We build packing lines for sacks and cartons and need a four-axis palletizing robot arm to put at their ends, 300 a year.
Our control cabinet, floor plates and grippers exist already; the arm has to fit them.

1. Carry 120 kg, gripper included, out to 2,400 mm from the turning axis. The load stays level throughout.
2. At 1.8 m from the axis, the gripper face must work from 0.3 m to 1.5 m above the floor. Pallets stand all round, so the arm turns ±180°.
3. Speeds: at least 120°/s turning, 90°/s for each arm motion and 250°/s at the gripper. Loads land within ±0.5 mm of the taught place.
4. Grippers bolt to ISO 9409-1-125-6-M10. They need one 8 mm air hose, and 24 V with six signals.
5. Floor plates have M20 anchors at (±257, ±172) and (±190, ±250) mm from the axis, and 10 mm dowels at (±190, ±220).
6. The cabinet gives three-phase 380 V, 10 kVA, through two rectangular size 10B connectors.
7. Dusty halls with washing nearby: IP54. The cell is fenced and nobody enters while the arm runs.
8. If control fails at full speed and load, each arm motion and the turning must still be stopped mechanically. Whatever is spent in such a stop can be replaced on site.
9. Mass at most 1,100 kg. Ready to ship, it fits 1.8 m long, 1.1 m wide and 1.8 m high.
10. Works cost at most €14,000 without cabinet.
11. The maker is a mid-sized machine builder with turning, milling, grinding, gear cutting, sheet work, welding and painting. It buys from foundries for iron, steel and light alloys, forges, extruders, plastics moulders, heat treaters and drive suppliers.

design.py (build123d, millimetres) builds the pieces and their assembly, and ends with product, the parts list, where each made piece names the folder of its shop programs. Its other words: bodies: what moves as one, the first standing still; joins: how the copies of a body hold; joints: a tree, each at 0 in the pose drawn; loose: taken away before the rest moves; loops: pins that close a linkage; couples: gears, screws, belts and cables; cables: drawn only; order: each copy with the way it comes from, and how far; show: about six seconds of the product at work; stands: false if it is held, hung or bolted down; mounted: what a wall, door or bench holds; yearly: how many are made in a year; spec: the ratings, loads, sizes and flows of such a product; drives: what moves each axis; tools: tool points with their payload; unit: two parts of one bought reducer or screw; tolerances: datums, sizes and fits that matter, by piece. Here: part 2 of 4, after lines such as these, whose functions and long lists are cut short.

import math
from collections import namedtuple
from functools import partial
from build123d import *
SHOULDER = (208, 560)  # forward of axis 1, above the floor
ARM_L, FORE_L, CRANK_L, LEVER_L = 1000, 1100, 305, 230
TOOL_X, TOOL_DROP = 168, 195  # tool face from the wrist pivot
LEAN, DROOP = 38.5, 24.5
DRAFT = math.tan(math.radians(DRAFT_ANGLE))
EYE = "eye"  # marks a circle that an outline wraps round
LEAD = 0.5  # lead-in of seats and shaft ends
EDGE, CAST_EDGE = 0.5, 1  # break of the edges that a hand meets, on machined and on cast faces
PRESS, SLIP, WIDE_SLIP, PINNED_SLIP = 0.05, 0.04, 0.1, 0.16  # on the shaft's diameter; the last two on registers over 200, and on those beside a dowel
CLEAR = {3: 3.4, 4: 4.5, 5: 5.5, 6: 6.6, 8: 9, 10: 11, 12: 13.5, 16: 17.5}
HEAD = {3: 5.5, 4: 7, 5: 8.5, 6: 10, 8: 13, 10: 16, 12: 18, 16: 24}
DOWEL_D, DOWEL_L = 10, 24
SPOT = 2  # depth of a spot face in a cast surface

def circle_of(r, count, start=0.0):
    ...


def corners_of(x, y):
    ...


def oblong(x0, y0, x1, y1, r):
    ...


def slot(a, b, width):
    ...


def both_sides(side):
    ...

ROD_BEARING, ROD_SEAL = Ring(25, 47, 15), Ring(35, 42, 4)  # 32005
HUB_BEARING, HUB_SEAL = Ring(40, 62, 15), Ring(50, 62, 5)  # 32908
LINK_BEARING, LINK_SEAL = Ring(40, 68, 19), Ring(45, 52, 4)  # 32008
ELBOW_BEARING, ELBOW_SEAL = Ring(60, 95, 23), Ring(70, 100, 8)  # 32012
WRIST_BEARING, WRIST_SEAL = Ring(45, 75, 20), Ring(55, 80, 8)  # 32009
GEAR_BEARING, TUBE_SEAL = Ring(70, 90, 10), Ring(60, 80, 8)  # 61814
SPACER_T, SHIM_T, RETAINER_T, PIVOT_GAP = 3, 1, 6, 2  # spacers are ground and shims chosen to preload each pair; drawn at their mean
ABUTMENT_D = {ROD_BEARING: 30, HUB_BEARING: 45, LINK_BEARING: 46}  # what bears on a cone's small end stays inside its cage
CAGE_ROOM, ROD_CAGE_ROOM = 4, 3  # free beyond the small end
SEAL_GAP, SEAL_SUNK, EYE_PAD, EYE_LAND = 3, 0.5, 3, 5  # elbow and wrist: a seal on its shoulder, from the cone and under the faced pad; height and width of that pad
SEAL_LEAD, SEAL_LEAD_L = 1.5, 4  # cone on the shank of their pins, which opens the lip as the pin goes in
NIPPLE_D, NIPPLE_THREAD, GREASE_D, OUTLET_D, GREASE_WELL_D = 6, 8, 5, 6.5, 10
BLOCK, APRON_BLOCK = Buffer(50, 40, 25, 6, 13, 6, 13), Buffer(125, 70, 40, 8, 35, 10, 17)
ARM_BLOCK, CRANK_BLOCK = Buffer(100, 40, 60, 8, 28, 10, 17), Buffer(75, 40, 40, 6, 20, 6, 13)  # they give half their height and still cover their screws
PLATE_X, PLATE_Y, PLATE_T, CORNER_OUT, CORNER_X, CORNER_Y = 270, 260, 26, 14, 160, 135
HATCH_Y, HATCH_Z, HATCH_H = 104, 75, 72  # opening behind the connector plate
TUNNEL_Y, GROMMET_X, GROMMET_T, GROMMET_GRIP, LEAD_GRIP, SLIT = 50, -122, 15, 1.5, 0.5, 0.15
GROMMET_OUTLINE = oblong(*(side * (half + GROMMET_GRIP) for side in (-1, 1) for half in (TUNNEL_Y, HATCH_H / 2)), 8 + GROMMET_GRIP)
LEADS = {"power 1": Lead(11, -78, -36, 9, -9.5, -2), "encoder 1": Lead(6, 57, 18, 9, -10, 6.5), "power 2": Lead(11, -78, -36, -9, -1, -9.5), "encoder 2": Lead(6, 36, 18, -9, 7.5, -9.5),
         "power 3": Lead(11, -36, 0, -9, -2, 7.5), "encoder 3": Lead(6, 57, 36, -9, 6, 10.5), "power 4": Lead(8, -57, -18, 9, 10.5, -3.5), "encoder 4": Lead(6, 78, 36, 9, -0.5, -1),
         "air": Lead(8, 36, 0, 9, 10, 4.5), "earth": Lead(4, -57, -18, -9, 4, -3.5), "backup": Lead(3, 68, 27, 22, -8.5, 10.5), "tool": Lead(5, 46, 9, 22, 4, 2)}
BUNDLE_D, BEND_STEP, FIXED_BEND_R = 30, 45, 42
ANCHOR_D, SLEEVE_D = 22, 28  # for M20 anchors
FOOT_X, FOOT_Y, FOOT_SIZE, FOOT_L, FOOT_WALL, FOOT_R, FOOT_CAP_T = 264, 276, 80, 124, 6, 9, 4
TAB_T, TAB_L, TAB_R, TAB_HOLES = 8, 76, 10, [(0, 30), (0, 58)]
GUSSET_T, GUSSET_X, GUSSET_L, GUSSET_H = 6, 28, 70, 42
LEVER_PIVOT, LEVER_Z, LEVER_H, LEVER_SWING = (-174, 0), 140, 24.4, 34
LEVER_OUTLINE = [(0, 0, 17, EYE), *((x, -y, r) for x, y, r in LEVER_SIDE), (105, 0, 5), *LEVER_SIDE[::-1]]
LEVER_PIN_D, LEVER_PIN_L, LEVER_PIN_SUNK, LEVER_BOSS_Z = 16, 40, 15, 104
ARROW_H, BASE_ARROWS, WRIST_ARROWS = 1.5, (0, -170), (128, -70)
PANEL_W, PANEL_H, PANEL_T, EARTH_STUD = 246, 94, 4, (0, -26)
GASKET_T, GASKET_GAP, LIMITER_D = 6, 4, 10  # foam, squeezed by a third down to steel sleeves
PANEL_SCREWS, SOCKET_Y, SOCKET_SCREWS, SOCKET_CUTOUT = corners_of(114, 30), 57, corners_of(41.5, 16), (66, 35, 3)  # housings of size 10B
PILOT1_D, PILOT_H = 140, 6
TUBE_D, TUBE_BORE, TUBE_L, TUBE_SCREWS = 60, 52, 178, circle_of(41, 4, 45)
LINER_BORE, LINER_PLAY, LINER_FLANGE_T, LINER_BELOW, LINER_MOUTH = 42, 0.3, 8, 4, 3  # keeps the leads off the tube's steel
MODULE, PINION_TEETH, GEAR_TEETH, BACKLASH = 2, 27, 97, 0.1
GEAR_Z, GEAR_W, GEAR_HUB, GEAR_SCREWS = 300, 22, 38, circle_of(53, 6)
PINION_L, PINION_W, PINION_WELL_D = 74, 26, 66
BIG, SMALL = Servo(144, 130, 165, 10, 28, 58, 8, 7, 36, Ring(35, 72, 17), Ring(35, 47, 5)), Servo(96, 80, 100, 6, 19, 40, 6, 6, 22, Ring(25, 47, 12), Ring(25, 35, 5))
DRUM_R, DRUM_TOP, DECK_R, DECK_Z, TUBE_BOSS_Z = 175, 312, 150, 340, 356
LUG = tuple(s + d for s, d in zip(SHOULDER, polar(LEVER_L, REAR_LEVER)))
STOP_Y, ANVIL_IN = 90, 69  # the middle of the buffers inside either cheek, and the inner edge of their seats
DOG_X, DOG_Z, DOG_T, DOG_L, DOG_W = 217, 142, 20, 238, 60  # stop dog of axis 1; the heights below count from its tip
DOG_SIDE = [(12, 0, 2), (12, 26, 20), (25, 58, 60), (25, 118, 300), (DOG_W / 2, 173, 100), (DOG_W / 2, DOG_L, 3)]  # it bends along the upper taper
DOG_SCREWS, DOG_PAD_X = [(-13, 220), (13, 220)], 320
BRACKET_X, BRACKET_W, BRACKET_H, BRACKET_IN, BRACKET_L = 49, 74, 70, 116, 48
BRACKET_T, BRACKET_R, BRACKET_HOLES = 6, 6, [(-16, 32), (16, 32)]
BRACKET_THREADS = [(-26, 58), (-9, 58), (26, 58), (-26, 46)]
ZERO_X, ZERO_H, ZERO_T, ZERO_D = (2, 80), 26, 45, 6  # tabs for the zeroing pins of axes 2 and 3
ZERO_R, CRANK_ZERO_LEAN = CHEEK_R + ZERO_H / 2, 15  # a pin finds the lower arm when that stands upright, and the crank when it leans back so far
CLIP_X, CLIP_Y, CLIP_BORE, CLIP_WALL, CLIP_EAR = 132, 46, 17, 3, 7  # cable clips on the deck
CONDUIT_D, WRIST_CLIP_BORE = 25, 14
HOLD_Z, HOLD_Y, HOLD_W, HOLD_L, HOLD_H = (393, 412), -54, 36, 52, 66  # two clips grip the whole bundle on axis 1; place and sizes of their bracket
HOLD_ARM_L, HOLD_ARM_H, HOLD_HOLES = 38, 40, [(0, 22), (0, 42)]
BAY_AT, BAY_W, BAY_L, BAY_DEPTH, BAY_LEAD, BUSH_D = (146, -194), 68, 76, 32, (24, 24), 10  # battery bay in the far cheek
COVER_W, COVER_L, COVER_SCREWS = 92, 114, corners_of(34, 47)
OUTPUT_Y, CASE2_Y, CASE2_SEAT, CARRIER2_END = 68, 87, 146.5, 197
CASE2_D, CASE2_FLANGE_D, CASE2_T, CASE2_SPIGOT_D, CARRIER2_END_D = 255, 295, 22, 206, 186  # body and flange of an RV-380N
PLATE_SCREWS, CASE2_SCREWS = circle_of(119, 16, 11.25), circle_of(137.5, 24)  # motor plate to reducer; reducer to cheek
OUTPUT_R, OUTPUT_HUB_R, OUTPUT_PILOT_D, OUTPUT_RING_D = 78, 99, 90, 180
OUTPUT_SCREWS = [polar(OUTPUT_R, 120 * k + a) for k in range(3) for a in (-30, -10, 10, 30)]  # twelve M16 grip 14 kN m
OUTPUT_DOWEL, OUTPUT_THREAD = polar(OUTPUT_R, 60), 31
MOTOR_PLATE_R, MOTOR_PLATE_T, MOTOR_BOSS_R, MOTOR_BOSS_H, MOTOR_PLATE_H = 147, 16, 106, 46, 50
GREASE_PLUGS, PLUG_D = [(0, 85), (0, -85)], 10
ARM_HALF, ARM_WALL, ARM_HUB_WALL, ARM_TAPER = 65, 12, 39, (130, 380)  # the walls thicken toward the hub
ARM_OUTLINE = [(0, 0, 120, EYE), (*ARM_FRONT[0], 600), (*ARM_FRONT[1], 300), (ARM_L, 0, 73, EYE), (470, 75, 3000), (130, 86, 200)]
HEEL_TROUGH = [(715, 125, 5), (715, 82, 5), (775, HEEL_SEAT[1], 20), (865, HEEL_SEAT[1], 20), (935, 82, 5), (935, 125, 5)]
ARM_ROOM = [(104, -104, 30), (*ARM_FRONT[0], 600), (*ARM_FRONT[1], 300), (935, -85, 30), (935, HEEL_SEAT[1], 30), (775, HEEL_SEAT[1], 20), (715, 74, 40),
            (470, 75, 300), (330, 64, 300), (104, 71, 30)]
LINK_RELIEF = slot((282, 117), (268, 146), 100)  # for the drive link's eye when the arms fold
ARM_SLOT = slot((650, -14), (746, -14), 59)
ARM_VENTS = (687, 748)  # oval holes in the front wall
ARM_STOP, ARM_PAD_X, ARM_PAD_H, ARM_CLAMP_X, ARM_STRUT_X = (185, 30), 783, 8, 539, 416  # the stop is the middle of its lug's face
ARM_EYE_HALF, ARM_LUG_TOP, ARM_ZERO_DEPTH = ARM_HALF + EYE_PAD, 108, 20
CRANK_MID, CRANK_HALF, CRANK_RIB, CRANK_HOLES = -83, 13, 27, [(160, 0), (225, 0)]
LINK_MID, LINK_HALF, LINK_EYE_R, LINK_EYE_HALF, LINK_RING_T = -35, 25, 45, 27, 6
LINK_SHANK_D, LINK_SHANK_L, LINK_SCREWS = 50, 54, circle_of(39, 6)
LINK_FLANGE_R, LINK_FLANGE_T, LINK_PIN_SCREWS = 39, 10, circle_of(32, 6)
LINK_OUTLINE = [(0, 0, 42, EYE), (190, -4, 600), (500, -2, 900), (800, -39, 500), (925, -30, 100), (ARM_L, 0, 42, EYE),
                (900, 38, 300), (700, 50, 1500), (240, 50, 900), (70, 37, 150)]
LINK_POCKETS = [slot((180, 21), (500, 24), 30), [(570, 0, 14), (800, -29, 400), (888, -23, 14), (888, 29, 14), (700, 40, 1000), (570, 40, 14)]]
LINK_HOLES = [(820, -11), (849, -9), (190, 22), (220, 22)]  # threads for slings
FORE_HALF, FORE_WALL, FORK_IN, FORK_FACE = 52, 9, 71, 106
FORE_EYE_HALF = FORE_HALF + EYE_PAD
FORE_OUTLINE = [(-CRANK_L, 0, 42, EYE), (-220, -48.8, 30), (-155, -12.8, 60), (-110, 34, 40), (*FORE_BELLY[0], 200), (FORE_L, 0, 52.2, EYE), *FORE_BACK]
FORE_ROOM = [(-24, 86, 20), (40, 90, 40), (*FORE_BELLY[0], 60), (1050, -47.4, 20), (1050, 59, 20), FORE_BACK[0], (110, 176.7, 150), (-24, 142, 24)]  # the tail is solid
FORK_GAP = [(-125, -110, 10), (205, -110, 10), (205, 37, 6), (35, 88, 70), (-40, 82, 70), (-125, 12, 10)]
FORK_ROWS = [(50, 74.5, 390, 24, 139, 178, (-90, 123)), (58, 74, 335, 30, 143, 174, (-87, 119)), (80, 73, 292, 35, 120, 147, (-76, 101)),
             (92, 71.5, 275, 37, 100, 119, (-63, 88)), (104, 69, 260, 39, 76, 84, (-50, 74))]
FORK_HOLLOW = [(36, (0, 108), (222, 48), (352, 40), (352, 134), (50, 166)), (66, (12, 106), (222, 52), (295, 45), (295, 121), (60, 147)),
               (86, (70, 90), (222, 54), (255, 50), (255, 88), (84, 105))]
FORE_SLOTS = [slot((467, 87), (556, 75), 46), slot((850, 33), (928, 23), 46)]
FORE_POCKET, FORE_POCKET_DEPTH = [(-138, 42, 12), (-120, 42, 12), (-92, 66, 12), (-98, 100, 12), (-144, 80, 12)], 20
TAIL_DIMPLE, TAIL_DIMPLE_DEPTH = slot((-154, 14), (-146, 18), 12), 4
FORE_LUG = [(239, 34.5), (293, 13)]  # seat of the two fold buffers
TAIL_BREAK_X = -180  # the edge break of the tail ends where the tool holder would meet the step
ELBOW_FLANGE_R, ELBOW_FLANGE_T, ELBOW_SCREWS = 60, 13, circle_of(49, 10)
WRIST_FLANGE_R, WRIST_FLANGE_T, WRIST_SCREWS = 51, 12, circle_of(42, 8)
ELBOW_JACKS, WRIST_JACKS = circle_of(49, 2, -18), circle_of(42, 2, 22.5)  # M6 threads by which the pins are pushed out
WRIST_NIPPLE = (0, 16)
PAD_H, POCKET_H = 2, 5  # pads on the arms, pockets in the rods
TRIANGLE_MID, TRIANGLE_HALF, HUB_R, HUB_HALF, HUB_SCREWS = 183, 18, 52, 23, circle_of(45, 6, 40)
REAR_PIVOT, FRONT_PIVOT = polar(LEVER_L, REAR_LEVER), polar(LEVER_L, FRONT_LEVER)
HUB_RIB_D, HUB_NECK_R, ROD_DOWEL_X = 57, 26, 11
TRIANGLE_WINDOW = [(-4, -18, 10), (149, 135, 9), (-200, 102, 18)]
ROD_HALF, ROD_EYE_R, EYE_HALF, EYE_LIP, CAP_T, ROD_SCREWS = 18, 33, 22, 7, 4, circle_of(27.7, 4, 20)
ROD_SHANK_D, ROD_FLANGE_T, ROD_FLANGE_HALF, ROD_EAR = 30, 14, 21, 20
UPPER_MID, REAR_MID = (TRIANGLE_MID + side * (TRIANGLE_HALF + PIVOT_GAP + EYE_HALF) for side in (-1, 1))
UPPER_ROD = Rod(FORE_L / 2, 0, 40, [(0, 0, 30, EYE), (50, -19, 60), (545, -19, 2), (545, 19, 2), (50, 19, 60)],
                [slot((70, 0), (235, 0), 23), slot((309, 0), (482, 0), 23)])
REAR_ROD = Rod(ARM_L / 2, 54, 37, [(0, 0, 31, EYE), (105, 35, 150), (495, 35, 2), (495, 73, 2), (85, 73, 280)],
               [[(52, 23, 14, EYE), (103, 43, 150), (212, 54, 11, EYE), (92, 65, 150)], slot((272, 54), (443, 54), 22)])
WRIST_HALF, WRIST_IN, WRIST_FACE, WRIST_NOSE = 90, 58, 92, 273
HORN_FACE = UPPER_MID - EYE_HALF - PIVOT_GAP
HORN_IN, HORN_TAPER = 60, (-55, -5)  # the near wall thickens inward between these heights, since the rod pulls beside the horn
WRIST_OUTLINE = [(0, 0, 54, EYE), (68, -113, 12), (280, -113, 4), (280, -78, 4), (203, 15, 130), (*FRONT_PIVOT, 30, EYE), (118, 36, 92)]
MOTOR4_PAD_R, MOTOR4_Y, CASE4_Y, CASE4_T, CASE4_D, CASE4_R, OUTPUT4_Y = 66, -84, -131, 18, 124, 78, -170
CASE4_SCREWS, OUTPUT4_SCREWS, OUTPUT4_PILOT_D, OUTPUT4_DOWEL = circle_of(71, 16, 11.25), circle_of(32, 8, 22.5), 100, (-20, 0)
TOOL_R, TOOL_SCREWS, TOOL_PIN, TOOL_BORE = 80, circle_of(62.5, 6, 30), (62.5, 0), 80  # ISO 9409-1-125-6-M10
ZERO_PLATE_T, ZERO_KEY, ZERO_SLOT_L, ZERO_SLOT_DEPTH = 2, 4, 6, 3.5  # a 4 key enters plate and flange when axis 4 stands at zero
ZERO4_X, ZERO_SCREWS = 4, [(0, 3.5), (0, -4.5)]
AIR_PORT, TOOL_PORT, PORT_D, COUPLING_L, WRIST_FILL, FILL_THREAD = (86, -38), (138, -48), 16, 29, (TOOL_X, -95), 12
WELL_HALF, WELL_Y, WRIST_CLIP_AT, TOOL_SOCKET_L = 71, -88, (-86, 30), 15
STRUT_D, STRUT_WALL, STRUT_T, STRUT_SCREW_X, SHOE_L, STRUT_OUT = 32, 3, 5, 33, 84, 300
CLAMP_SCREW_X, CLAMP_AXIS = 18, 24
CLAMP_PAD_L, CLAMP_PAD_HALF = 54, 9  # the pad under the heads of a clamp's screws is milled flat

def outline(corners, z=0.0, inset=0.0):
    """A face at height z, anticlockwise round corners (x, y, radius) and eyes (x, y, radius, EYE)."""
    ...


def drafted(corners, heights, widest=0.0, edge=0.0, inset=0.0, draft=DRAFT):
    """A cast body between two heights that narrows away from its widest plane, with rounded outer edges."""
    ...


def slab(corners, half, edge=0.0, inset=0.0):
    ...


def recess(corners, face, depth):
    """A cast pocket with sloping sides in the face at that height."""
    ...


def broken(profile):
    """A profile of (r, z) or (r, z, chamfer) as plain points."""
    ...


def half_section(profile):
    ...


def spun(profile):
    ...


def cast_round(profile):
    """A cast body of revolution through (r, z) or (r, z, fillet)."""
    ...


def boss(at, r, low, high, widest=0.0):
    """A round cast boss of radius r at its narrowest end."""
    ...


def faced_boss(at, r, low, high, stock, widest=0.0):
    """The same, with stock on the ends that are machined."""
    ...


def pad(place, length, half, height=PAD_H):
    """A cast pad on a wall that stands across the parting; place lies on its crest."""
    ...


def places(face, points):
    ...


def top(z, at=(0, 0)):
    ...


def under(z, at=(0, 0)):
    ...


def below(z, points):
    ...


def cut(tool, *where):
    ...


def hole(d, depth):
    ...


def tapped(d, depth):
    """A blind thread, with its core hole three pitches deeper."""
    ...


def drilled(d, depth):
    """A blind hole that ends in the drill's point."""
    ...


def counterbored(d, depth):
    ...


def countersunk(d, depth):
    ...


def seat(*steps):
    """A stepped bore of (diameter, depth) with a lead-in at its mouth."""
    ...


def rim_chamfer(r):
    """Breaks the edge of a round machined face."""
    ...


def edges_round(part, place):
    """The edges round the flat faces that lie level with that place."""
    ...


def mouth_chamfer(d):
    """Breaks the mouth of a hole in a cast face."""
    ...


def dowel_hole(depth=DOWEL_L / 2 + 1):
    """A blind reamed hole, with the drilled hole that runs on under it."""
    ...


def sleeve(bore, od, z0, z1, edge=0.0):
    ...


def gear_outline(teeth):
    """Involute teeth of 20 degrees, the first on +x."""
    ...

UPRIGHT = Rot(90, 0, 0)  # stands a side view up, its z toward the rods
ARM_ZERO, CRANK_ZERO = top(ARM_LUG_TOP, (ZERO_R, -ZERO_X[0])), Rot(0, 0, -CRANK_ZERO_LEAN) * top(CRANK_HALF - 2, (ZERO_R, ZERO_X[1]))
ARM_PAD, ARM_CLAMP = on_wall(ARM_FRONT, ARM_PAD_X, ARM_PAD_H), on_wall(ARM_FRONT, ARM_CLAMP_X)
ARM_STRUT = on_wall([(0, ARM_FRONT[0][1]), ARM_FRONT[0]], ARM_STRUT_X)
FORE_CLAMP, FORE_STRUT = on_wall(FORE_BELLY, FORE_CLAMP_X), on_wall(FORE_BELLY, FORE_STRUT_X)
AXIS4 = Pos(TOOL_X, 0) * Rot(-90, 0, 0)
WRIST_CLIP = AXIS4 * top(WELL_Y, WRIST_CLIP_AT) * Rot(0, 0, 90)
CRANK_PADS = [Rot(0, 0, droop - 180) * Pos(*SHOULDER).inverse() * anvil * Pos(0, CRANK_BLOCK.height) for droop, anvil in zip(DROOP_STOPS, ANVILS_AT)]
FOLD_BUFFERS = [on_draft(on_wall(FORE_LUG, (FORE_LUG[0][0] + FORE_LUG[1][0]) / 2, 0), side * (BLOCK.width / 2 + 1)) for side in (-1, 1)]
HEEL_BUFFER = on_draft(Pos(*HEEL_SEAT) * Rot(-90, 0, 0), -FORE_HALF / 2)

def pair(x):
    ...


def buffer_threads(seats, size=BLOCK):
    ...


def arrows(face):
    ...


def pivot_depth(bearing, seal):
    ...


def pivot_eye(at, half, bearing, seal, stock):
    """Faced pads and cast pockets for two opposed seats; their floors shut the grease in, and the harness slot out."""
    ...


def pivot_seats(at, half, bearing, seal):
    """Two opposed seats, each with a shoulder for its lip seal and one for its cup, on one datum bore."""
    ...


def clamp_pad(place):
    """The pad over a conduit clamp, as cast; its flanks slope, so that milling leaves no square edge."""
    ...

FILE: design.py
def clamp_seat(place, wall):
    """That pad, milled flat and drilled."""
    with Locations(place):
        Box(CLAMP_PAD_L + 2, 2 * CLAMP_PAD_HALF + 2, 2 * SPOT, align=(Align.CENTER, Align.CENTER, Align.MIN), mode=Mode.SUBTRACT)
    cut(hole(CLEAR[6], wall + 2 * PAD_H), *places(place, pair(CLAMP_SCREW_X)))


def arm_skin(stock=0.0):
    def stop_lug(z, half, back):
        x, y = ARM_STOP[0], ARM_STOP[1] - DRAFT * (z - STOP_Y)
        return outline([(x + half, y, 3), (x - half, y, 3), (x - half + 6, y - back, 5), (x + half - 6, y - back, 5)], z)

    with BuildPart() as skin:
        add(slab(ARM_OUTLINE, ARM_HALF, 5))
        add(drafted(LINK_RELIEF, (-ARM_HALF - 1, -2), widest=-ARM_HALF - 1), mode=Mode.SUBTRACT)
        pivot_eye((ARM_L, 0), ARM_EYE_HALF, ELBOW_BEARING, ELBOW_SEAL, stock)
        add(faced_boss((0, 0), OUTPUT_HUB_R, ARM_HALF - 2, OUTPUT_Y, stock))
        add(faced_boss((0, 0), ELBOW_SEAL.od / 2 + EYE_LAND, -ARM_EYE_HALF, 2 - ARM_HALF, stock))  # with the far pad of the eye, the arm's datum face
        loft([stop_lug(ARM_HALF - 1, ARM_BLOCK.length / 2 + 1, 32), stop_lug(ARM_LUG_TOP, ARM_BLOCK.length / 2 - 1, 18)], ruled=True)
        add(drafted(slot((ZERO_R, -ZERO_X[0]), (ZERO_R, ARM_STOP[1] - 14), 3 * ZERO_D), (ARM_HALF - 1, ARM_LUG_TOP), widest=ARM_HALF - 1))  # rib for the zeroing pin
        add([pad(ARM_PAD, 32, 42, ARM_PAD_H), clamp_pad(ARM_CLAMP), pad(ARM_STRUT, SHOE_L + 4, 22)])
    return skin.part


def arm_room():
    with BuildPart() as room:
        add(slab(ARM_ROOM, ARM_HALF - ARM_WALL, 6, ARM_WALL))
        with BuildSketch(Plane.XZ):
            flank = [(0, ARM_HALF - ARM_HUB_WALL - 2), (ARM_TAPER[0], ARM_HALF - ARM_HUB_WALL - 2), (ARM_TAPER[1], ARM_HALF - ARM_WALL + 1), (ARM_L, ARM_HALF)]
            Polygon(*((x, -z) for x, z in flank), *flank[::-1], align=None)
        extrude(amount=150, both=True, mode=Mode.INTERSECT)
        add([slab(ARM_SLOT, ARM_HALF + 25), drafted(HEEL_TROUGH, (-FORE_HALF - 3, FORE_HALF + 3), edge=3, draft=-DRAFT)])
        # the harness passes through the shoulder and elbow axes
        add(slab([(-160, -150, 10), (20, -150, 10), (20, -90, 10), (140, -86, 10), (140, 52, 10), (20, 84, 10), (20, 150, 10), (-160, 150, 10)], ARM_HALF - ARM_HUB_WALL, 5))
        add(slab([(900, -55, 10), (985, -50, 10), (985, -100, 10), (ARM_L + 110, -100, 10), (ARM_L + 110, 100, 10), (985, 100, 10), (985, 50, 10), (900, 18, 10)], 20, 5))
        for x in ARM_VENTS:
            add(Pos(x, -60) * Solid.extrude(UPRIGHT * outline(slot((0, -14), (0, 14), 34)), (0, -80, 0)))
    return room.part


def make_lower_arm():
    with BuildPart() as arm:
        add(arm_skin())
        add(arm_room(), mode=Mode.SUBTRACT)
        cut(seat((OUTPUT_PILOT_D, PILOT_H + 1)), top(OUTPUT_Y))
        cut(tapped(16, OUTPUT_THREAD), *places(top(OUTPUT_Y), OUTPUT_SCREWS))
        cut(dowel_hole(), top(OUTPUT_Y, OUTPUT_DOWEL), under(-ARM_EYE_HALF))  # the second takes the fixture's pin
        pivot_seats((ARM_L, 0), ARM_EYE_HALF, ELBOW_BEARING, ELBOW_SEAL)
        buffer_threads([HEEL_BUFFER])
        cut(drilled(ZERO_D, ARM_ZERO_DEPTH), ARM_ZERO)
        clamp_seat(ARM_CLAMP, ARM_WALL)
        cut(hole(6, 2 * ARM_WALL), *places(ARM_STRUT, pair(STRUT_SCREW_X)))
    return arm.part


def crank_skin(stock=0.0):
    """Crank of axis 3"""
    with BuildPart() as skin:
        add(slab([(0, 0, 103, EYE), (CRANK_L, 0, 46, EYE)], CRANK_HALF - 2, 3))
        add(drafted([(125, -68, 14), (CRANK_L, 0, 36, EYE), (125, 68, 14)], (-CRANK_RIB, -8), widest=-8, edge=4))
        # lugs that land on the two buffers
        add(CRANK_PADS[0] * drafted([(-39, 0, 3), (39, 0, 3), (56, 44, 6), (-44, 30, 6)], (-26, CRANK_HALF - 1)))
        add(CRANK_PADS[1] * drafted([(-37, 0, 2), (37, 0, 3), (37, 20, 8), (-37, 62, 4)], (-26, CRANK_HALF - 1)))
        add(CRANK_PADS[1] * slab([(-66, 3, 3), (30, 3, 3), (30, 22, 8), (-66, 92, 4)], CRANK_HALF - 4))
        add(faced_boss((0, 0), OUTPUT_HUB_R, -CRANK_HALF, CRANK_HALF, stock))
        add(faced_boss((CRANK_L, 0), LINK_FLANGE_R + 1, CRANK_HALF - LINK_SHANK_L, CRANK_HALF, stock))
    return skin.part


CRANK_PIN_FACE, TAIL_PIN_FACE = under(CRANK_HALF - LINK_SHANK_L, (CRANK_L, 0)), top(LINK_SHANK_L, (-CRANK_L, 0))

def link_pin_seat(face):
    cut(seat((LINK_SHANK_D, LINK_SHANK_L)), face, face * under(-LINK_SHANK_L))
    cut(tapped(6, 18), *places(face, LINK_PIN_SCREWS))


def make_crank():
    with BuildPart() as crank:
        add(crank_skin())
        chamfer([edge for face in (top(CRANK_HALF), under(-CRANK_HALF), CRANK_PIN_FACE) for edge in edges_round(crank, face)], EDGE)
        cut(seat((OUTPUT_PILOT_D, PILOT_H + 1)), under(-CRANK_HALF))
        cut(hole(16, 2 * CRANK_HALF), *places(under(-CRANK_HALF), OUTPUT_SCREWS))
        cut(dowel_hole(), under(-CRANK_HALF) * Pos(*OUTPUT_DOWEL))
        link_pin_seat(CRANK_PIN_FACE)
        cut(hole(20, LINK_SHANK_L), *places(top(CRANK_HALF), CRANK_HOLES))
        cut(mouth_chamfer(20), *places(top(CRANK_HALF - 2), CRANK_HOLES), *below(-CRANK_RIB, CRANK_HOLES))
        cut(hole(ZERO_D, LINK_SHANK_L), CRANK_ZERO)
    return crank.part


def link_skin(stock=0.0):
    with BuildPart() as skin:
        add(slab(LINK_OUTLINE, LINK_HALF, 3))
        add([recess(pocket, side * LINK_HALF, POCKET_H) for pocket in LINK_POCKETS for side in (-1, 1)], mode=Mode.SUBTRACT)
        add([faced_boss((x, 0), LINK_EYE_R, -LINK_EYE_HALF, LINK_EYE_HALF, stock) for x in (0, ARM_L)])
    return skin.part


LINK_MOUTHS = [under(-LINK_EYE_HALF), top(LINK_EYE_HALF, (ARM_L, 0))]
LINK_BACKS = [top(LINK_EYE_HALF), under(-LINK_EYE_HALF, (ARM_L, 0))]
LINK_HOLE_MOUTHS = places(top(LINK_HALF - POCKET_H), LINK_HOLES) + below(POCKET_H - LINK_HALF, LINK_HOLES)
LINK_STACK = 2 * LINK_BEARING.width + SPACER_T


def make_drive_link():
    with BuildPart() as link:
        add(link_skin())
        cut(seat((LINK_BEARING.seat, LINK_STACK + 2), (LINK_BEARING.od - 6, LINK_STACK + 2 + CAGE_ROOM)), *LINK_MOUTHS)
        cut(seat((LINK_SEAL.seat, LINK_EYE_HALF)), *LINK_BACKS)
        cut(rim_chamfer(LINK_EYE_R), *LINK_MOUTHS, *LINK_BACKS)
        cut(tapped(4, 9), *(p for mouth in LINK_MOUTHS for p in places(mouth, LINK_SCREWS)))
        cut(hole(8, 2 * LINK_HALF), *places(top(LINK_HALF), LINK_HOLES))
        cut(mouth_chamfer(8), *LINK_HOLE_MOUTHS)
    return link.part


def fore_skin(stock=0.0):
    bulge = Solid.make_loft([outline([(0, 0, r, EYE), (135, 48 + z / 25, 150), (x, low, 6), (x, high, 6), (50, crest, 200), (*rear, 8)], z).outer_wire()
                             for z, r, x, low, high, crest, rear in FORK_ROWS], ruled=True)
    with BuildPart() as skin:
        add(slab(FORE_OUTLINE, FORE_HALF, 5))
        add(drafted(oblong(-400, -100, -160, 200, 5), (-FORE_HALF - 1, 0), widest=-FORE_HALF - 1), mode=Mode.SUBTRACT)  # room for the drive link
        add([boss((-CRANK_L, 0), 36, -stock, 4, widest=4), faced_boss((-CRANK_L, 0), LINK_FLANGE_R, FORE_HALF - 6, LINK_SHANK_L, stock)])
        add([recess(FORE_POCKET, side * FORE_HALF, FORE_POCKET_DEPTH) for side in (-1, 1)], mode=Mode.SUBTRACT)
        add(recess(TAIL_DIMPLE, FORE_HALF, TAIL_DIMPLE_DEPTH), mode=Mode.SUBTRACT)
        pivot_eye((FORE_L, 0), FORE_EYE_HALF, WRIST_BEARING, WRIST_SEAL, stock)
        add([bulge, bulge.mirror(Plane.XY)])
        add(slab([(*FORE_LUG[0], 2), (*FORE_LUG[1], 2), (302, 32, 2), (FORE_LUG[0][0], 40, 2)], BLOCK.width + 2))
        add([faced_boss((0, 0), ELBOW_FLANGE_R + 2, *sorted((side * (FORK_FACE - 4), side * FORK_FACE)), stock) for side in (-1, 1)])
        add([clamp_pad(FORE_CLAMP), pad(FORE_STRUT, SHOE_L + 4, 22)])
    return skin.part


def fore_room():
    hollow = Solid.make_loft([outline([(*at, 5) for at in corners], z).outer_wire() for z, *corners in FORK_HOLLOW], ruled=True)
    with BuildPart() as room:
        add([slab(FORE_ROOM, FORE_HALF - FORE_WALL, 5, FORE_WALL), hollow, hollow.mirror(Plane.XY)])
        add([slab(opening, FORE_HALF + 25) for opening in FORE_SLOTS])
        add(slab(FORK_GAP, FORK_IN, 3))
        # the harness enters above the elbow axis and leaves through the wrist axis, between two posts that feed the far half of the eye
        add(slab(oblong(-12, 40, 66, 120, 8), 18, 5))
        add(slab([(1000, -21, 8), (1075, -21, 8), (1075, -80, 8), (FORE_L + 90, -80, 8), (FORE_L + 90, 80, 8), (1070, 80, 8), (1070, 28, 8), (1000, 28, 8)], CONDUIT_D / 2 + 2, 4))
        add(boss((0, 0), 28, -FORK_FACE - 25, FORK_FACE + 25))
    return room.part


FORK_FACES = [top(FORK_FACE), under(-FORK_FACE)]


def make_forearm():
    with BuildPart() as forearm:
        add(fore_skin())
        add(fore_room(), mode=Mode.SUBTRACT)
        cut(seat((ELBOW_SEAL.bore, FORK_FACE)), *FORK_FACES)
        cut(tapped(8, 19), *(p for face in FORK_FACES for p in places(face, ELBOW_SCREWS)))
        cut(rim_chamfer(ELBOW_FLANGE_R + 2), *FORK_FACES)
        link_pin_seat(TAIL_PIN_FACE)
        cut(rim_chamfer(LINK_FLANGE_R), TAIL_PIN_FACE)
        # the tail's flat side lies in the parting, so its edge is broken on the mill
        add(drafted(oblong(-400, -100, TAIL_BREAK_X, 200, 5), (-EDGE, EDGE), draft=0) - drafted(FORE_OUTLINE, (-EDGE, EDGE), widest=EDGE, draft=1), mode=Mode.SUBTRACT)
        buffer_threads(FOLD_BUFFERS)
        pivot_seats((FORE_L, 0), FORE_EYE_HALF, WRIST_BEARING, WRIST_SEAL)
        clamp_seat(FORE_CLAMP, FORE_WALL)
        cut(hole(6, FORE_WALL + 2 * PAD_H), *places(FORE_STRUT, pair(STRUT_SCREW_X)))
    return forearm.part


def triangle_skin(stock=0.0):
    with BuildPart() as skin:
        add(slab([(0, 0, 44, EYE), (FRONT_PIVOT[0] + 3, FRONT_PIVOT[1] - 4, 26, EYE), (REAR_PIVOT[0], REAR_PIVOT[1] - 3, 24, EYE)], TRIANGLE_HALF - 2, 3))
        add([drafted(TRIANGLE_WINDOW, (0, z), widest=z) for z in (-TRIANGLE_HALF, TRIANGLE_HALF)], mode=Mode.SUBTRACT)
        add(faced_boss((0, 0), HUB_R, -HUB_HALF, HUB_HALF, stock))
        add([faced_boss(at, ROD_EYE_R, -TRIANGLE_HALF, TRIANGLE_HALF, stock) for at in (FRONT_PIVOT, REAR_PIVOT)])
    return skin.part


def make_triangle():
    with BuildPart() as triangle:
        add(triangle_skin())
        # the two cups stand back to back against a rib
        cut(seat((HUB_BEARING.seat, 2 * HUB_HALF - EYE_LIP - HUB_BEARING.width - SPACER_T), (HUB_RIB_D, 2 * HUB_HALF)), top(HUB_HALF))
        cut(seat((HUB_BEARING.seat, EYE_LIP + HUB_BEARING.width)), under(-HUB_HALF))
        cut(tapped(4, 10), *places(top(HUB_HALF), HUB_SCREWS))
        cut(rim_chamfer(HUB_R), top(HUB_HALF), under(-HUB_HALF))
        for at in (FRONT_PIVOT, REAR_PIVOT):
            cut([seat((ROD_SHANK_D, 2 * TRIANGLE_HALF)), rim_chamfer(ROD_EYE_R)], top(TRIANGLE_HALF, at), under(-TRIANGLE_HALF, at))
    return triangle.part


def rod_joint(rod):
    """The flange face in the middle of a rod."""
    return Location(Plane((rod.length, rod.offset, 0), x_dir=(0, 1, 0), z_dir=(1, 0, 0)))


def rod_bolts(rod):
    return corners_of(rod.flange - 10, 10)


def rod_skin(rod, stock=0.0):
    with BuildPart() as skin:
        add(slab(rod.outline, ROD_HALF, 1.5))
        add([recess(pocket, side * ROD_HALF, POCKET_H) for pocket in rod.pockets for side in (-1, 1)], mode=Mode.SUBTRACT)
        add(faced_boss((0, 0), ROD_EYE_R, -EYE_HALF, EYE_HALF, stock))
        add(slab(oblong(rod.length - ROD_FLANGE_T - SPOT - 0.5, rod.offset - rod.flange, rod.length + 3, rod.offset + rod.flange, 2.5), ROD_FLANGE_HALF))
        if not stock:
            split(bisect_by=Plane(rod_joint(rod)), keep=Keep.BOTTOM)
    return skin.part


def half_rod(rod, mouth, threaded):
    with BuildPart() as half:
        add(rod_skin(rod))
        chamfer(edges_round(half, rod_joint(rod)), EDGE)
        cut(rim_chamfer(ROD_EYE_R), top(EYE_HALF), under(-EYE_HALF))
        cut(seat((ROD_BEARING.seat, 2 * EYE_HALF - EYE_LIP), (ROD_SEAL.seat, 2 * EYE_HALF)), mouth)
        cut(seat((ROD_SEAL.seat, EYE_LIP)), mouth * under(-2 * EYE_HALF))
        cut(tapped(3, 10), *places(mouth, ROD_SCREWS))
        cut(dowel_hole(), *places(rod_joint(rod), pair(ROD_DOWEL_X)))
        cut(hole(8 if threaded else CLEAR[8], ROD_FLANGE_T + 2 * SPOT), *places(rod_joint(rod), rod_bolts(rod)))
        if not threaded:
            with Locations(*places(rod_joint(rod) * top(-ROD_FLANGE_T - SPOT), pair(ROD_EAR + rod.flange / 2))):  # seats of the screw heads
                Box(rod.flange, 3 * ROD_FLANGE_HALF, 2 * SPOT, mode=Mode.SUBTRACT)
            chamfer([edge for edge in edges_round(half, rod_joint(rod) * top(-ROD_FLANGE_T)) if abs(edge.center().Y - rod.offset) > ROD_EAR + 1], EDGE)
    return half.part


def make_rear_rod_foot():
    return half_rod(REAR_ROD, top(EYE_HALF), threaded=False)


def make_rear_rod_head():
    return half_rod(REAR_ROD, under(-EYE_HALF), threaded=True)


def make_upper_rod_tail():
    return half_rod(UPPER_ROD, under(-EYE_HALF), threaded=True)


def make_upper_rod_nose():
    return half_rod(UPPER_ROD, under(-EYE_HALF), threaded=False)


def wrist_skin(stock=0.0):
    with BuildPart() as skin:
        add(slab(WRIST_OUTLINE, WRIST_HALF + 5))
        with BuildSketch(Plane.XZ):
            with Locations((WRIST_NOSE - 250, 0)):
                SlotOverall(500, 2 * WRIST_HALF)
        extrude(amount=200, both=True, mode=Mode.INTERSECT)
        add(drafted([(25, 75, 5), (95, 0, 50), (300, 0, 5), (300, 220, 5), (25, 220, 5)], (-WRIST_HALF - 1, 0), widest=-WRIST_HALF - 1), mode=Mode.SUBTRACT)  # low far wall
        add(faced_boss((0, 0), WRIST_FLANGE_R - 0.5, WRIST_HALF - 2, WRIST_FACE, stock))
        add(faced_boss((0, 0), WRIST_FLANGE_R - 0.5, -WRIST_FACE, 2 - WRIST_HALF, stock))
        add(faced_boss(FRONT_PIVOT, ROD_EYE_R - 2, HORN_IN, HORN_FACE, stock))
        add(arrows(top(WRIST_HALF, WRIST_ARROWS)))
        add(AXIS4 * top(-100) * hole(2 * CASE4_R, -100 - CASE4_Y + stock))
    return skin.part


def wrist_room(stock=0.0):
    """The motor well and the gap for the forearm"""
    with BuildPart() as room:
        add(AXIS4 * drafted([(-108, -WELL_HALF, 12), (90, -WELL_HALF, 66), (90, WELL_HALF, 66), (-108, WELL_HALF, 12)], (WELL_Y, 230), widest=230, edge=3, draft=0))
        with BuildSketch(Plane.YZ):
            Polygon((HORN_TAPER[0], WELL_HALF), (HORN_TAPER[1], HORN_IN), (230, HORN_IN), (230, WELL_HALF), align=None)
        extrude(amount=WRIST_NOSE, mode=Mode.SUBTRACT)
        add(slab(oblong(-90, -150, 74, 230, 8), WRIST_IN, 4))
        cut(hole(2 * MOTOR4_PAD_R, 10), AXIS4 * top(MOTOR4_Y + stock))
        add(AXIS4 * spun([(0, CASE4_Y - 30), (CASE4_D / 2 - 4, CASE4_Y - 30), (CASE4_D / 2 - 4, CASE4_Y + 26), (36, CASE4_Y + 26), (36, MOTOR4_Y + 10), (0, MOTOR4_Y + 10)]))
        add(boss((0, 0), 21, -WRIST_FACE - 25, WRIST_FACE + 25))
    return room.part


WRIST_FACES = [top(WRIST_FACE), under(-WRIST_FACE)]


def make_wrist_housing():
    with BuildPart() as housing:
        add(wrist_skin())
        add(wrist_room(), mode=Mode.SUBTRACT)
        cut(seat((WRIST_SEAL.bore, WRIST_FACE)), *WRIST_FACES)
        cut(tapped(6, 17), *(p for face in WRIST_FACES for p in places(face, WRIST_SCREWS)))
        cut(seat((ROD_SHANK_D, HORN_FACE - HORN_IN)), top(HORN_FACE, FRONT_PIVOT))
        cut(seat((CASE4_D, 29), (SMALL.pilot, MOTOR4_Y - CASE4_Y)), AXIS4 * under(CASE4_Y))
        cut(tapped(6, 15), *places(AXIS4 * under(CASE4_Y), CASE4_SCREWS))
        cut(hole(SMALL.screw, 18), *places(AXIS4 * top(MOTOR4_Y), circle_of(SMALL.circle / 2, 4, 45)))
        cut(hole(PORT_D, WRIST_HALF - WELL_HALF), *below(-WRIST_HALF, [AIR_PORT, TOOL_PORT]))
        cut(tapped(6, 12), WRIST_CLIP)
        cut(tapped(PLUG_D, FILL_THREAD) + hole(GREASE_D, WRIST_HALF), under(-WRIST_HALF, WRIST_FILL))
    return housing.part


# ---- The pose


def swung(parent, at, angle=0.0, depth=0.0):
    """A link's frame at a point of its parent, at an angle above forward and a depth from the middle plane."""
    p = (parent * Pos(*at)).position
    return UPRIGHT * Pos(p.X, p.Z, depth) * Rot(0, 0, angle)


ARM = swung(UPRIGHT, SHOULDER, 90 + LEAN)
CRANK = swung(UPRIGHT, SHOULDER, 180 - DROOP, CRANK_MID)
LINK = swung(CRANK, (CRANK_L, 0), 90 + LEAN, LINK_MID)
FORE = swung(ARM, (ARM_L, 0), -DROOP)
TRIANGLE = swung(ARM, (ARM_L, 0), 0, TRIANGLE_MID)
WRIST = swung(FORE, (FORE_L, 0))
REAR = swung(UPRIGHT, LUG, 90 + LEAN, REAR_MID)
UPPER = swung(TRIANGLE, FRONT_PIVOT, -DROOP, UPPER_MID)
REAR_HEAD, UPPER_NOSE = REAR * Pos(ARM_L, 0) * Rot(0, 180, 0), UPPER * Pos(FORE_L, 0) * Rot(0, 180, 0)


# ---- Motor plate of axes 2 and 3

MOTOR_PLATE = [(MOTOR_PLATE_R, 0), (MOTOR_PLATE_R, MOTOR_PLATE_H), (BIG.pilot / 2, MOTOR_PLATE_H, LEAD), (BIG.pilot / 2, MOTOR_PLATE_H - 5), (30, MOTOR_PLATE_H - 5),
               (30, 30), (CARRIER2_END_D / 2 + 3, 30), (CARRIER2_END_D / 2 + 3, PILOT_H + 1), (CASE2_SPIGOT_D / 2, PILOT_H + 1), (CASE2_SPIGOT_D / 2, 0, LEAD)]


def motor_plate_skin(stock=0.0):
    half = BIG.size / 2
    with BuildPart() as skin:
        add(cast_round([(0, -stock), (MOTOR_PLATE_R + DRAFT * stock, -stock), (MOTOR_PLATE_R - 0.5, MOTOR_PLATE_T, 2), (MOTOR_BOSS_R + 1, MOTOR_PLATE_T, 2),
                        (MOTOR_BOSS_R, MOTOR_BOSS_H, 4), (0, MOTOR_BOSS_H)]))
        add(drafted(oblong(-half, -half, half, half, 16), (MOTOR_BOSS_H - 1, MOTOR_PLATE_H + stock), widest=MOTOR_BOSS_H - 1))
    return skin.part


def make_motor_plate():
    with BuildPart() as plate:
        add(motor_plate_skin())
        chamfer([*edges_round(plate, under(0)), *edges_round(plate, top(MOTOR_PLATE_H))], EDGE)
        revolve(half_section([(0, 0), *broken(MOTOR_PLATE)[:1:-1], (0, MOTOR_PLATE_H)]), Axis.Z, mode=Mode.SUBTRACT)
        cut(counterbored(10, MOTOR_PLATE_T) + seat((HEAD[10] + 1, SPOT)), *places(top(MOTOR_PLATE_T), PLATE_SCREWS))
        cut(hole(BIG.screw, 21), *places(top(MOTOR_PLATE_H), circle_of(BIG.circle / 2, 4, 45) + GREASE_PLUGS))
        cut(hole(22, SPOT), *places(top(MOTOR_BOSS_H), GREASE_PLUGS))
    return plate.part


# ---- Turned pieces; pins stand on the face of the casting that holds them

COLLAR_L = PIVOT_GAP + EYE_LIP
CONES_END = COLLAR_L + 2 * ROD_BEARING.width
STACK_END = CONES_END + SPACER_T
MOUTH_Z, LINK_MOUTH_Z = PIVOT_GAP + 2 * EYE_HALF, PIVOT_GAP + LINK_RING_T
LINK_END = LINK_MOUTH_Z + 2 + LINK_STACK
HUB_MOUTH_Z, HUB_Z = PIVOT_GAP + 2 * HUB_HALF, TRIANGLE_MID - HUB_HALF - PIVOT_GAP - FORK_FACE - SHIM_T
END_THREAD_L, CENTRE_D = 20, 6


def journal(bearing, seal, gap):
    """The inner end of a flanged pin: bearing seat, then the shank that the lip seal runs on."""
    end = -SHIM_T - gap - pivot_depth(bearing, seal)
    step, shank = end + bearing.width, (seal.bore - SLIP) / 2
    return [(0, end), (bearing.bore / 2, end, 1), (bearing.bore / 2, step), (seal.bore / 2 - SEAL_LEAD, step), (shank, step + SEAL_LEAD_L), (shank, 0)]


def cap(bearing, r, land, depth):
    inner, spigot = bearing.od / 2 - land, (bearing.seat - SLIP) / 2
    return [(0, 1), (inner, 1), (inner, -depth), (spigot, -depth, LEAD), (spigot, 0), (r, 0), (r, CAP_T, LEAD), (0, CAP_T)]


def abutment(bearing, shank_d, z, room):
    """A shank steps down to the shoulder that a cone's small end stands on at z, clear of the cage."""
    return [(shank_d / 2, z - room, 1), (ABUTMENT_D[bearing] / 2, z - room), (ABUTMENT_D[bearing] / 2, z), (bearing.bore / 2, z)]


def retainer(d, thickness):
    return [(CLEAR[8] / 2, 0), (d / 2, 0), (d / 2, thickness, LEAD), (1.12 * 8, thickness), (CLEAR[8] / 2, thickness - 1.12 * 8 + CLEAR[8] / 2)]


ROD_PIN = [(0, -2 * TRIANGLE_HALF), ((ROD_SHANK_D + PRESS) / 2, -2 * TRIANGLE_HALF, 1), ((ROD_SHANK_D + PRESS) / 2, 0), (ROD_SEAL.bore / 2, 0),
           *abutment(ROD_BEARING, ROD_SEAL.bore, COLLAR_L, ROD_CAGE_ROOM), (ROD_BEARING.bore / 2, CONES_END - 0.5, 1), (0, CONES_END - 0.5)]
LINK_STEP, LINK_BACK = LINK_END - 2 * LINK_BEARING.width, -LINK_SHANK_L - LINK_FLANGE_T
LINK_PIN = [(0, LINK_BACK), (LINK_FLANGE_R, LINK_BACK, LEAD), (LINK_FLANGE_R, -LINK_SHANK_L), ((LINK_SHANK_D - SLIP) / 2, -LINK_SHANK_L),
            *abutment(LINK_BEARING, LINK_SHANK_D - SLIP, LINK_STEP, CAGE_ROOM), (LINK_BEARING.bore / 2, LINK_END - 0.5, 1), (0, LINK_END - 0.5)]
ELBOW_PIN = [*journal(ELBOW_BEARING, ELBOW_SEAL, FORK_FACE - ARM_EYE_HALF), (ELBOW_FLANGE_R, 0), (ELBOW_FLANGE_R, ELBOW_FLANGE_T, 1), (0, ELBOW_FLANGE_T)]
ELBOW_SHAFT = [*ELBOW_PIN[:-1], (HUB_NECK_R, ELBOW_FLANGE_T), (HUB_NECK_R, HUB_Z), (HUB_SEAL.bore / 2, HUB_Z), (HUB_SEAL.bore / 2, HUB_Z + COLLAR_L, LEAD),
               (HUB_BEARING.bore / 2, HUB_Z + COLLAR_L), (HUB_BEARING.bore / 2, HUB_Z + STACK_END - 0.5, 1), (0, HUB_Z + STACK_END - 0.5)]
WRIST_PIN = [*journal(WRIST_BEARING, WRIST_SEAL, WRIST_FACE - FORE_EYE_HALF), (WRIST_FLANGE_R, 0), (WRIST_FLANGE_R, WRIST_FLANGE_T, 1), (34, WRIST_FLANGE_T),
             (34, WRIST_FLANGE_T + 8, 3), (0, WRIST_FLANGE_T + 8)]
# Grease goes in through the pins, behind the rollers, and drives the old grease out under the seals, whose lips face outward
ELBOW_NIPPLES = [Pos(0, -HUB_NECK_R, ELBOW_FLANGE_T + 12) * UPRIGHT, top(ELBOW_FLANGE_T)]
ELBOW_WELLS = [ELBOW_FLANGE_T + past - ELBOW_PIN[0][1] for past in (18, -10)]
WRIST_PIN_NIPPLE, WRIST_PIN_OUTLET, WRIST_WAY = top(WRIST_PIN[-1][1], WRIST_NIPPLE), under(WRIST_PIN[0][1], WRIST_NIPPLE), 46
ROD_CAP, HUB_CAP = cap(ROD_BEARING, ROD_EYE_R - 0.5, 4, MOUTH_Z - STACK_END), cap(HUB_BEARING, HUB_R - 0.5, 2, HUB_MOUTH_Z - STACK_END - 2)
LINK_RING = [(HUB_SEAL.od / 2, -2), ((LINK_BEARING.seat - SLIP) / 2, -2, LEAD), ((LINK_BEARING.seat - SLIP) / 2, 0), (LINK_EYE_R, 0), (LINK_EYE_R, LINK_RING_T, LEAD),
             (HUB_SEAL.od / 2, LINK_RING_T, LEAD)]
ROD_RETAINER, HUB_RETAINER, LINK_RETAINER = retainer(ABUTMENT_D[ROD_BEARING], RETAINER_T), retainer(48, RETAINER_T), retainer(LINK_SEAL.bore, 11)
HUB_SPACER = sleeve(HUB_BEARING.bore + 0.2, ABUTMENT_D[HUB_BEARING], 0, SPACER_T)  # centred by the shaft
ROD_SPACER, CUP_SPACER = (sleeve(b.od - 7, b.od - 0.2, 0, SPACER_T) for b in (ROD_BEARING, LINK_BEARING))  # centred by the eye
GUIDE_SLEEVE = [(ANCHOR_D / 2, -20), ((SLEEVE_D + PRESS) / 2, -20, LEAD), ((SLEEVE_D + PRESS) / 2, 0), (18, 0), (18, 6, 1), (ANCHOR_D / 2, 6)]
CABLE_TUBE = [(TUBE_BORE / 2, 0, 2), (48, 0, LEAD), (48, PILOT_H), ((TUBE_D - SLIP) / 2, PILOT_H), ((TUBE_D - SLIP) / 2, TUBE_L, 1.5), (TUBE_BORE / 2, TUBE_L, 1.5)]
TUBE_LINER = [(LINER_BORE / 2, -LINER_BELOW, LINER_MOUTH), ((TUBE_BORE - LINER_PLAY) / 2, -LINER_BELOW, LEAD), ((TUBE_BORE - LINER_PLAY) / 2, TUBE_L), (TUBE_D / 2 - 0.5, TUBE_L),
              (TUBE_D / 2 - 0.5, TUBE_L + LINER_FLANGE_T, 1), (LINER_BORE / 2, TUBE_L + LINER_FLANGE_T, LINER_MOUTH)]
GEAR_R, PINION_R = (MODULE * (teeth + 2) / 2 for teeth in (GEAR_TEETH, PINION_TEETH))
CENTRE_GEAR = [(40, 0, LEAD), (GEAR_R, 0), (GEAR_R, GEAR_W), (38, GEAR_W), (38, GEAR_HUB - GEAR_BEARING.width), (GEAR_BEARING.bore / 2, GEAR_HUB - GEAR_BEARING.width),
               (GEAR_BEARING.bore / 2, GEAR_HUB, LEAD), (31, GEAR_HUB), (31, 4), (40, 4)]
PINION = [(BIG.shaft / 2, 0), (PINION_R, 0), (PINION_R, PINION_W), (22, PINION_W), (22, PINION_L, 1), (BIG.shaft / 2, PINION_L, LEAD)]
KEYWAY_TO = BIG.shaft / 2 + 3.3  # DIN 6885
TOOL_T = TOOL_DROP + OUTPUT4_Y
TOOL_FLANGE = [(TOOL_BORE / 2, 0, LEAD), (TOOL_R, 0, 1), (TOOL_R, TOOL_T, 1), (OUTPUT4_PILOT_D / 2, TOOL_T, LEAD), (OUTPUT4_PILOT_D / 2, TOOL_T - 3),
               (12, TOOL_T - 3), (12, 8), (TOOL_BORE / 2, 8)]


def turned(profile, *holes):
    """A turned piece; each of holes is a tool and the places where it cuts."""
    with BuildPart() as piece:
        revolve(half_section(profile), Axis.Z)
        for tool, where in holes:
            cut(tool, *where)
    return piece.part


def end_thread(profile):
    return tapped(8, END_THREAD_L), [top(profile[-1][1])]


def centre_hole(profile):
    return spun([(0, 0), (CENTRE_D / 2, 0), (0, -CENTRE_D / 2)]), [under(profile[0][1])]


def make_rod_pin():
    return turned(ROD_PIN, end_thread(ROD_PIN), centre_hole(ROD_PIN))


def make_link_pin():
    return turned(LINK_PIN, end_thread(LINK_PIN), centre_hole(LINK_PIN), (counterbored(6, LINK_FLANGE_T), below(LINK_BACK, LINK_PIN_SCREWS)))

def grease_way(nipple, length):
    return hole(NIPPLE_D, NIPPLE_THREAD) + hole(GREASE_D, length), [nipple]


def elbow_holes(nipple, well):
    return ((counterbored(8, ELBOW_FLANGE_T), places(top(ELBOW_FLANGE_T), ELBOW_SCREWS)), (hole(6, ELBOW_FLANGE_T), places(top(ELBOW_FLANGE_T), ELBOW_JACKS)),
            (drilled(GREASE_WELL_D, well), [under(ELBOW_PIN[0][1])]), grease_way(nipple, HUB_NECK_R))


def make_elbow_pin():
    return turned(ELBOW_PIN, *elbow_holes(ELBOW_NIPPLES[1], ELBOW_WELLS[1]))


def make_elbow_shaft():
    return turned(ELBOW_SHAFT, *elbow_holes(ELBOW_NIPPLES[0], ELBOW_WELLS[0]), end_thread(ELBOW_SHAFT))


def make_wrist_pin():
    return turned(WRIST_PIN, (counterbored(6, WRIST_FLANGE_T), places(top(WRIST_FLANGE_T), WRIST_SCREWS)), grease_way(WRIST_PIN_NIPPLE, WRIST_WAY),
                  (drilled(OUTLET_D, WRIST_WAY), [WRIST_PIN_OUTLET]), (hole(6, WRIST_FLANGE_T), places(top(WRIST_FLANGE_T), WRIST_JACKS)))


def make_rod_cap():
    return turned(ROD_CAP, (countersunk(3, CAP_T), places(top(CAP_T), ROD_SCREWS)))


def make_hub_cap():
    return turned(HUB_CAP, (countersunk(4, CAP_T), places(top(CAP_T), HUB_SCREWS)))


def make_link_ring():
    return turned(LINK_RING, (countersunk(4, LINK_RING_T), places(top(LINK_RING_T), LINK_SCREWS)))


def make_rod_retainer():
    return turned(ROD_RETAINER)


def make_hub_retainer():
    return turned(HUB_RETAINER)


def make_link_retainer():
    return turned(LINK_RETAINER)


def make_rod_spacer():
    return turned(ROD_SPACER)


def make_hub_spacer():
    return turned(HUB_SPACER)


def make_cup_spacer():
    return turned(CUP_SPACER)


def make_guide_sleeve():
    return turned(GUIDE_SLEEVE)


def make_cable_tube():
    return turned(CABLE_TUBE, (hole(CLEAR[6], PILOT_H), places(top(PILOT_H), TUBE_SCREWS)))


def make_tube_liner():
    return turned(TUBE_LINER)


def make_tool_flange():
    return turned(TOOL_FLANGE, (counterbored(8, TOOL_T), below(8, OUTPUT4_SCREWS)), (hole(10, TOOL_T), below(0, TOOL_SCREWS)), (dowel_hole(), [under(0, TOOL_PIN)]),
                  (seat((DOWEL_D, TOOL_T)), [top(TOOL_T - 3, OUTPUT4_DOWEL)]),
                  (Solid.extrude(outline(slot((0, -ZERO_KEY), (0, ZERO_SLOT_DEPTH - ZERO_KEY / 2), ZERO_KEY)), (0, 0, -ZERO_SLOT_L)), [top(TOOL_T, (ZERO4_X, -TOOL_R))]))


def geared(profile, teeth, width):
    """The flanks are hobbed and case-hardened, and are not ground afterwards"""
    with BuildPart() as wheel:
        extrude(gear_outline(teeth), width, dir=(0, 0, 1))
        cut(hole(MODULE * (teeth - 8), width), top(width))
        revolve(half_section([(min(r, MODULE * (teeth - 4) / 2), *rest) for r, *rest in profile]), Axis.Z)
    return wheel.part


def make_centre_gear():
    with BuildPart() as gear:
        add(geared(CENTRE_GEAR, GEAR_TEETH, GEAR_W))
        cut(counterbored(6, GEAR_W), *places(top(GEAR_W), GEAR_SCREWS))
    return gear.part


def make_pinion():
    with BuildPart() as pinion:
        add(geared(PINION, PINION_TEETH, PINION_W))
        Box(KEYWAY_TO, BIG.key_w, PINION_L, align=(Align.MIN, Align.CENTER, Align.MIN), mode=Mode.SUBTRACT)
    return pinion.part


# ---- Pieces of sheet, bar and tube

BRACKET_BACK = Location(Plane((0, BRACKET_T, 0), x_dir=(-1, 0, 0), z_dir=(0, 1, 0)))


def angle_bracket(width, length, height, thickness, radius):
    """A bent angle: its foot lies on z = 0 toward +y, and its back stands on y = 0."""
    with BuildPart() as bracket:
        with BuildSketch(Plane.YZ) as section:
            Polygon((0, 0), (length, 0), (length, thickness), (thickness, thickness), (thickness, height), (0, height), align=None)
            fillet(section.vertices().sort_by_distance((thickness, thickness))[0], radius)
            fillet(section.vertices().sort_by_distance((0, 0))[0], radius + thickness)
        extrude(amount=width / 2, both=True)
    return bracket.part


def make_foot_tab():
    with BuildPart() as tab:
        add(angle_bracket(FOOT_SIZE, TAB_L + TAB_T, FOOT_SIZE - PLATE_T, TAB_T, TAB_R))
        cut(hole(CLEAR[12], TAB_T), *places(top(TAB_T, (0, TAB_T)), TAB_HOLES))
    return tab.part


def make_foot_gusset():
    with BuildPart() as gusset:
        with BuildSketch():
            Polygon((TAB_R + 1, 0), (GUSSET_L, 0), (GUSSET_L, GUSSET_T), (GUSSET_T, GUSSET_H), (0, GUSSET_H), (0, TAB_R + 1), align=None)
        extrude(amount=GUSSET_T)
    return gusset.part


def make_foot_tube():
    with BuildPart() as tube:
        with BuildSketch():
            RectangleRounded(FOOT_SIZE, FOOT_SIZE, FOOT_R)
            RectangleRounded(FOOT_SIZE - 2 * FOOT_WALL, FOOT_SIZE - 2 * FOOT_WALL, FOOT_R - FOOT_WALL, mode=Mode.SUBTRACT)
        extrude(amount=FOOT_L)
    return tube.part


def make_foot_cap():
    with BuildPart() as end:
        with BuildSketch():
            RectangleRounded(FOOT_SIZE - 2, FOOT_SIZE - 2, FOOT_R - 1)
        extrude(amount=FOOT_CAP_T)
    return end.part


def make_stop_bracket():
    """It screens the nip between the lower arm's lug and the rear buffer; its threads take clips for the user's leads."""
    with BuildPart() as bracket:
        add(angle_bracket(BRACKET_W, BRACKET_L, BRACKET_H, BRACKET_T, BRACKET_R))
        cut(hole(CLEAR[8], BRACKET_T), *places(top(BRACKET_T), BRACKET_HOLES))
        cut(hole(5, BRACKET_T), *places(BRACKET_BACK, BRACKET_THREADS))
    return bracket.part


HOLD_CLIPS = [BRACKET_BACK * Pos(-HOLD_Y - BUNDLE_D / 2 - CLIP_WALL - CLIP_EAR, z - TUBE_BOSS_Z) * Rot(0, 0, 90) for z in HOLD_Z]


def make_harness_bracket():
    """Its arm reaches over the cable tube, so that the bundle only twists there"""
    with BuildPart() as bracket:
        add(angle_bracket(HOLD_W, HOLD_L, HOLD_H, BRACKET_T, BRACKET_R))
        with Locations((-HOLD_W / 2, 0, HOLD_H)):
            Box(HOLD_ARM_L, BRACKET_T, HOLD_ARM_H, align=(Align.MAX, Align.MIN, Align.MAX))
        cut(hole(CLEAR[6], BRACKET_T), *places(top(BRACKET_T), HOLD_HOLES))
        cut(hole(6, BRACKET_T), *HOLD_CLIPS)
    return bracket.part


def flange_shim(seal, r, screw, screws):
    """Lies under a pin's flange, centred by the shank"""
    with BuildPart() as shim:
        with BuildSketch():
            Circle(r - 0.5)
            Circle(seal.bore / 2 + 0.5, mode=Mode.SUBTRACT)
            with Locations(*screws):
                Circle(CLEAR[screw] / 2, mode=Mode.SUBTRACT)
        extrude(amount=SHIM_T)
    return shim.part


def make_elbow_shim():
    return flange_shim(ELBOW_SEAL, ELBOW_FLANGE_R, 8, ELBOW_SCREWS)


def make_wrist_shim():
    return flange_shim(WRIST_SEAL, WRIST_FLANGE_R, 6, WRIST_SCREWS)


def make_stop_lever():
    """The turret's dog swings it against the buffer of either post, so that axis 1 turns a little over 180 each way."""
    with BuildPart() as lever:
        extrude(outline(LEVER_OUTLINE), LEVER_H)
        cut(hole(LEVER_PIN_D, LEVER_H), top(LEVER_H))
    return lever.part


def make_stop_dog():
    """Takes a runaway of axis 1, at full speed, reach and load, by bending in its own plane.

    Plate S355J2+N with a certified tensile strength of 470 to 580 MPa, cut along the rolling direction, with the cut edges tempered.
    After a crash, replace it with its screws, the lever, the lever's screw and the buffer.
    """
    with BuildPart() as dog:
        extrude(outline(both_sides(DOG_SIDE)), DOG_T)
        cut(hole(10, DOG_T), *places(top(DOG_T), DOG_SCREWS))
    return dog.part


def make_connector_plate():
    with BuildPart() as plate:
        with BuildSketch():
            RectangleRounded(PANEL_W, PANEL_H, 6)
            with Locations(*pair(SOCKET_Y)):
                RectangleRounded(*SOCKET_CUTOUT, mode=Mode.SUBTRACT)
                with Locations(*SOCKET_SCREWS):
                    Circle(4 / 2, mode=Mode.SUBTRACT)
            with Locations(*PANEL_SCREWS, EARTH_STUD):
                Circle(CLEAR[6] / 2, mode=Mode.SUBTRACT)
        extrude(amount=PANEL_T)
    return plate.part


def frame_gasket(width, height, window, screws):
    with BuildPart() as gasket:
        with BuildSketch():
            RectangleRounded(width - 1, height - 1, 6)
            RectangleRounded(*window, mode=Mode.SUBTRACT)
            with Locations(*screws):
                Circle(LIMITER_D / 2, mode=Mode.SUBTRACT)
        extrude(amount=GASKET_T)
    return gasket.part


def make_gasket():
    return frame_gasket(PANEL_W, PANEL_H, (2 * HATCH_Y, HATCH_H, 8), PANEL_SCREWS)


def make_battery_gasket():
    return frame_gasket(COVER_W, COVER_L, (BAY_W, BAY_L, 6), COVER_SCREWS)


def make_battery_cover():
    with BuildPart() as cover:
        with BuildSketch():
            RectangleRounded(COVER_W, COVER_L, 6)
            with Locations(*COVER_SCREWS):
                Circle(CLEAR[6] / 2, mode=Mode.SUBTRACT)
        extrude(amount=PANEL_T)
    return cover.part


def make_harness_grommet():
    """Grips the leads below axis 1 and shuts the connector box; each is laid in through a slit, with its plugs on"""
    with BuildPart() as grommet:
        with BuildSketch():
            add(outline(GROMMET_OUTLINE))
            for lead in LEADS.values():
                with Locations((-lead.lane, lead.row)):
                    Circle((lead.d - LEAD_GRIP) / 2, mode=Mode.SUBTRACT)
                    Rectangle(SLIT, HATCH_H, align=(Align.CENTER, Align.MIN if lead.row > 0 else Align.MAX), mode=Mode.SUBTRACT)
        extrude(amount=GROMMET_T)
    return grommet.part
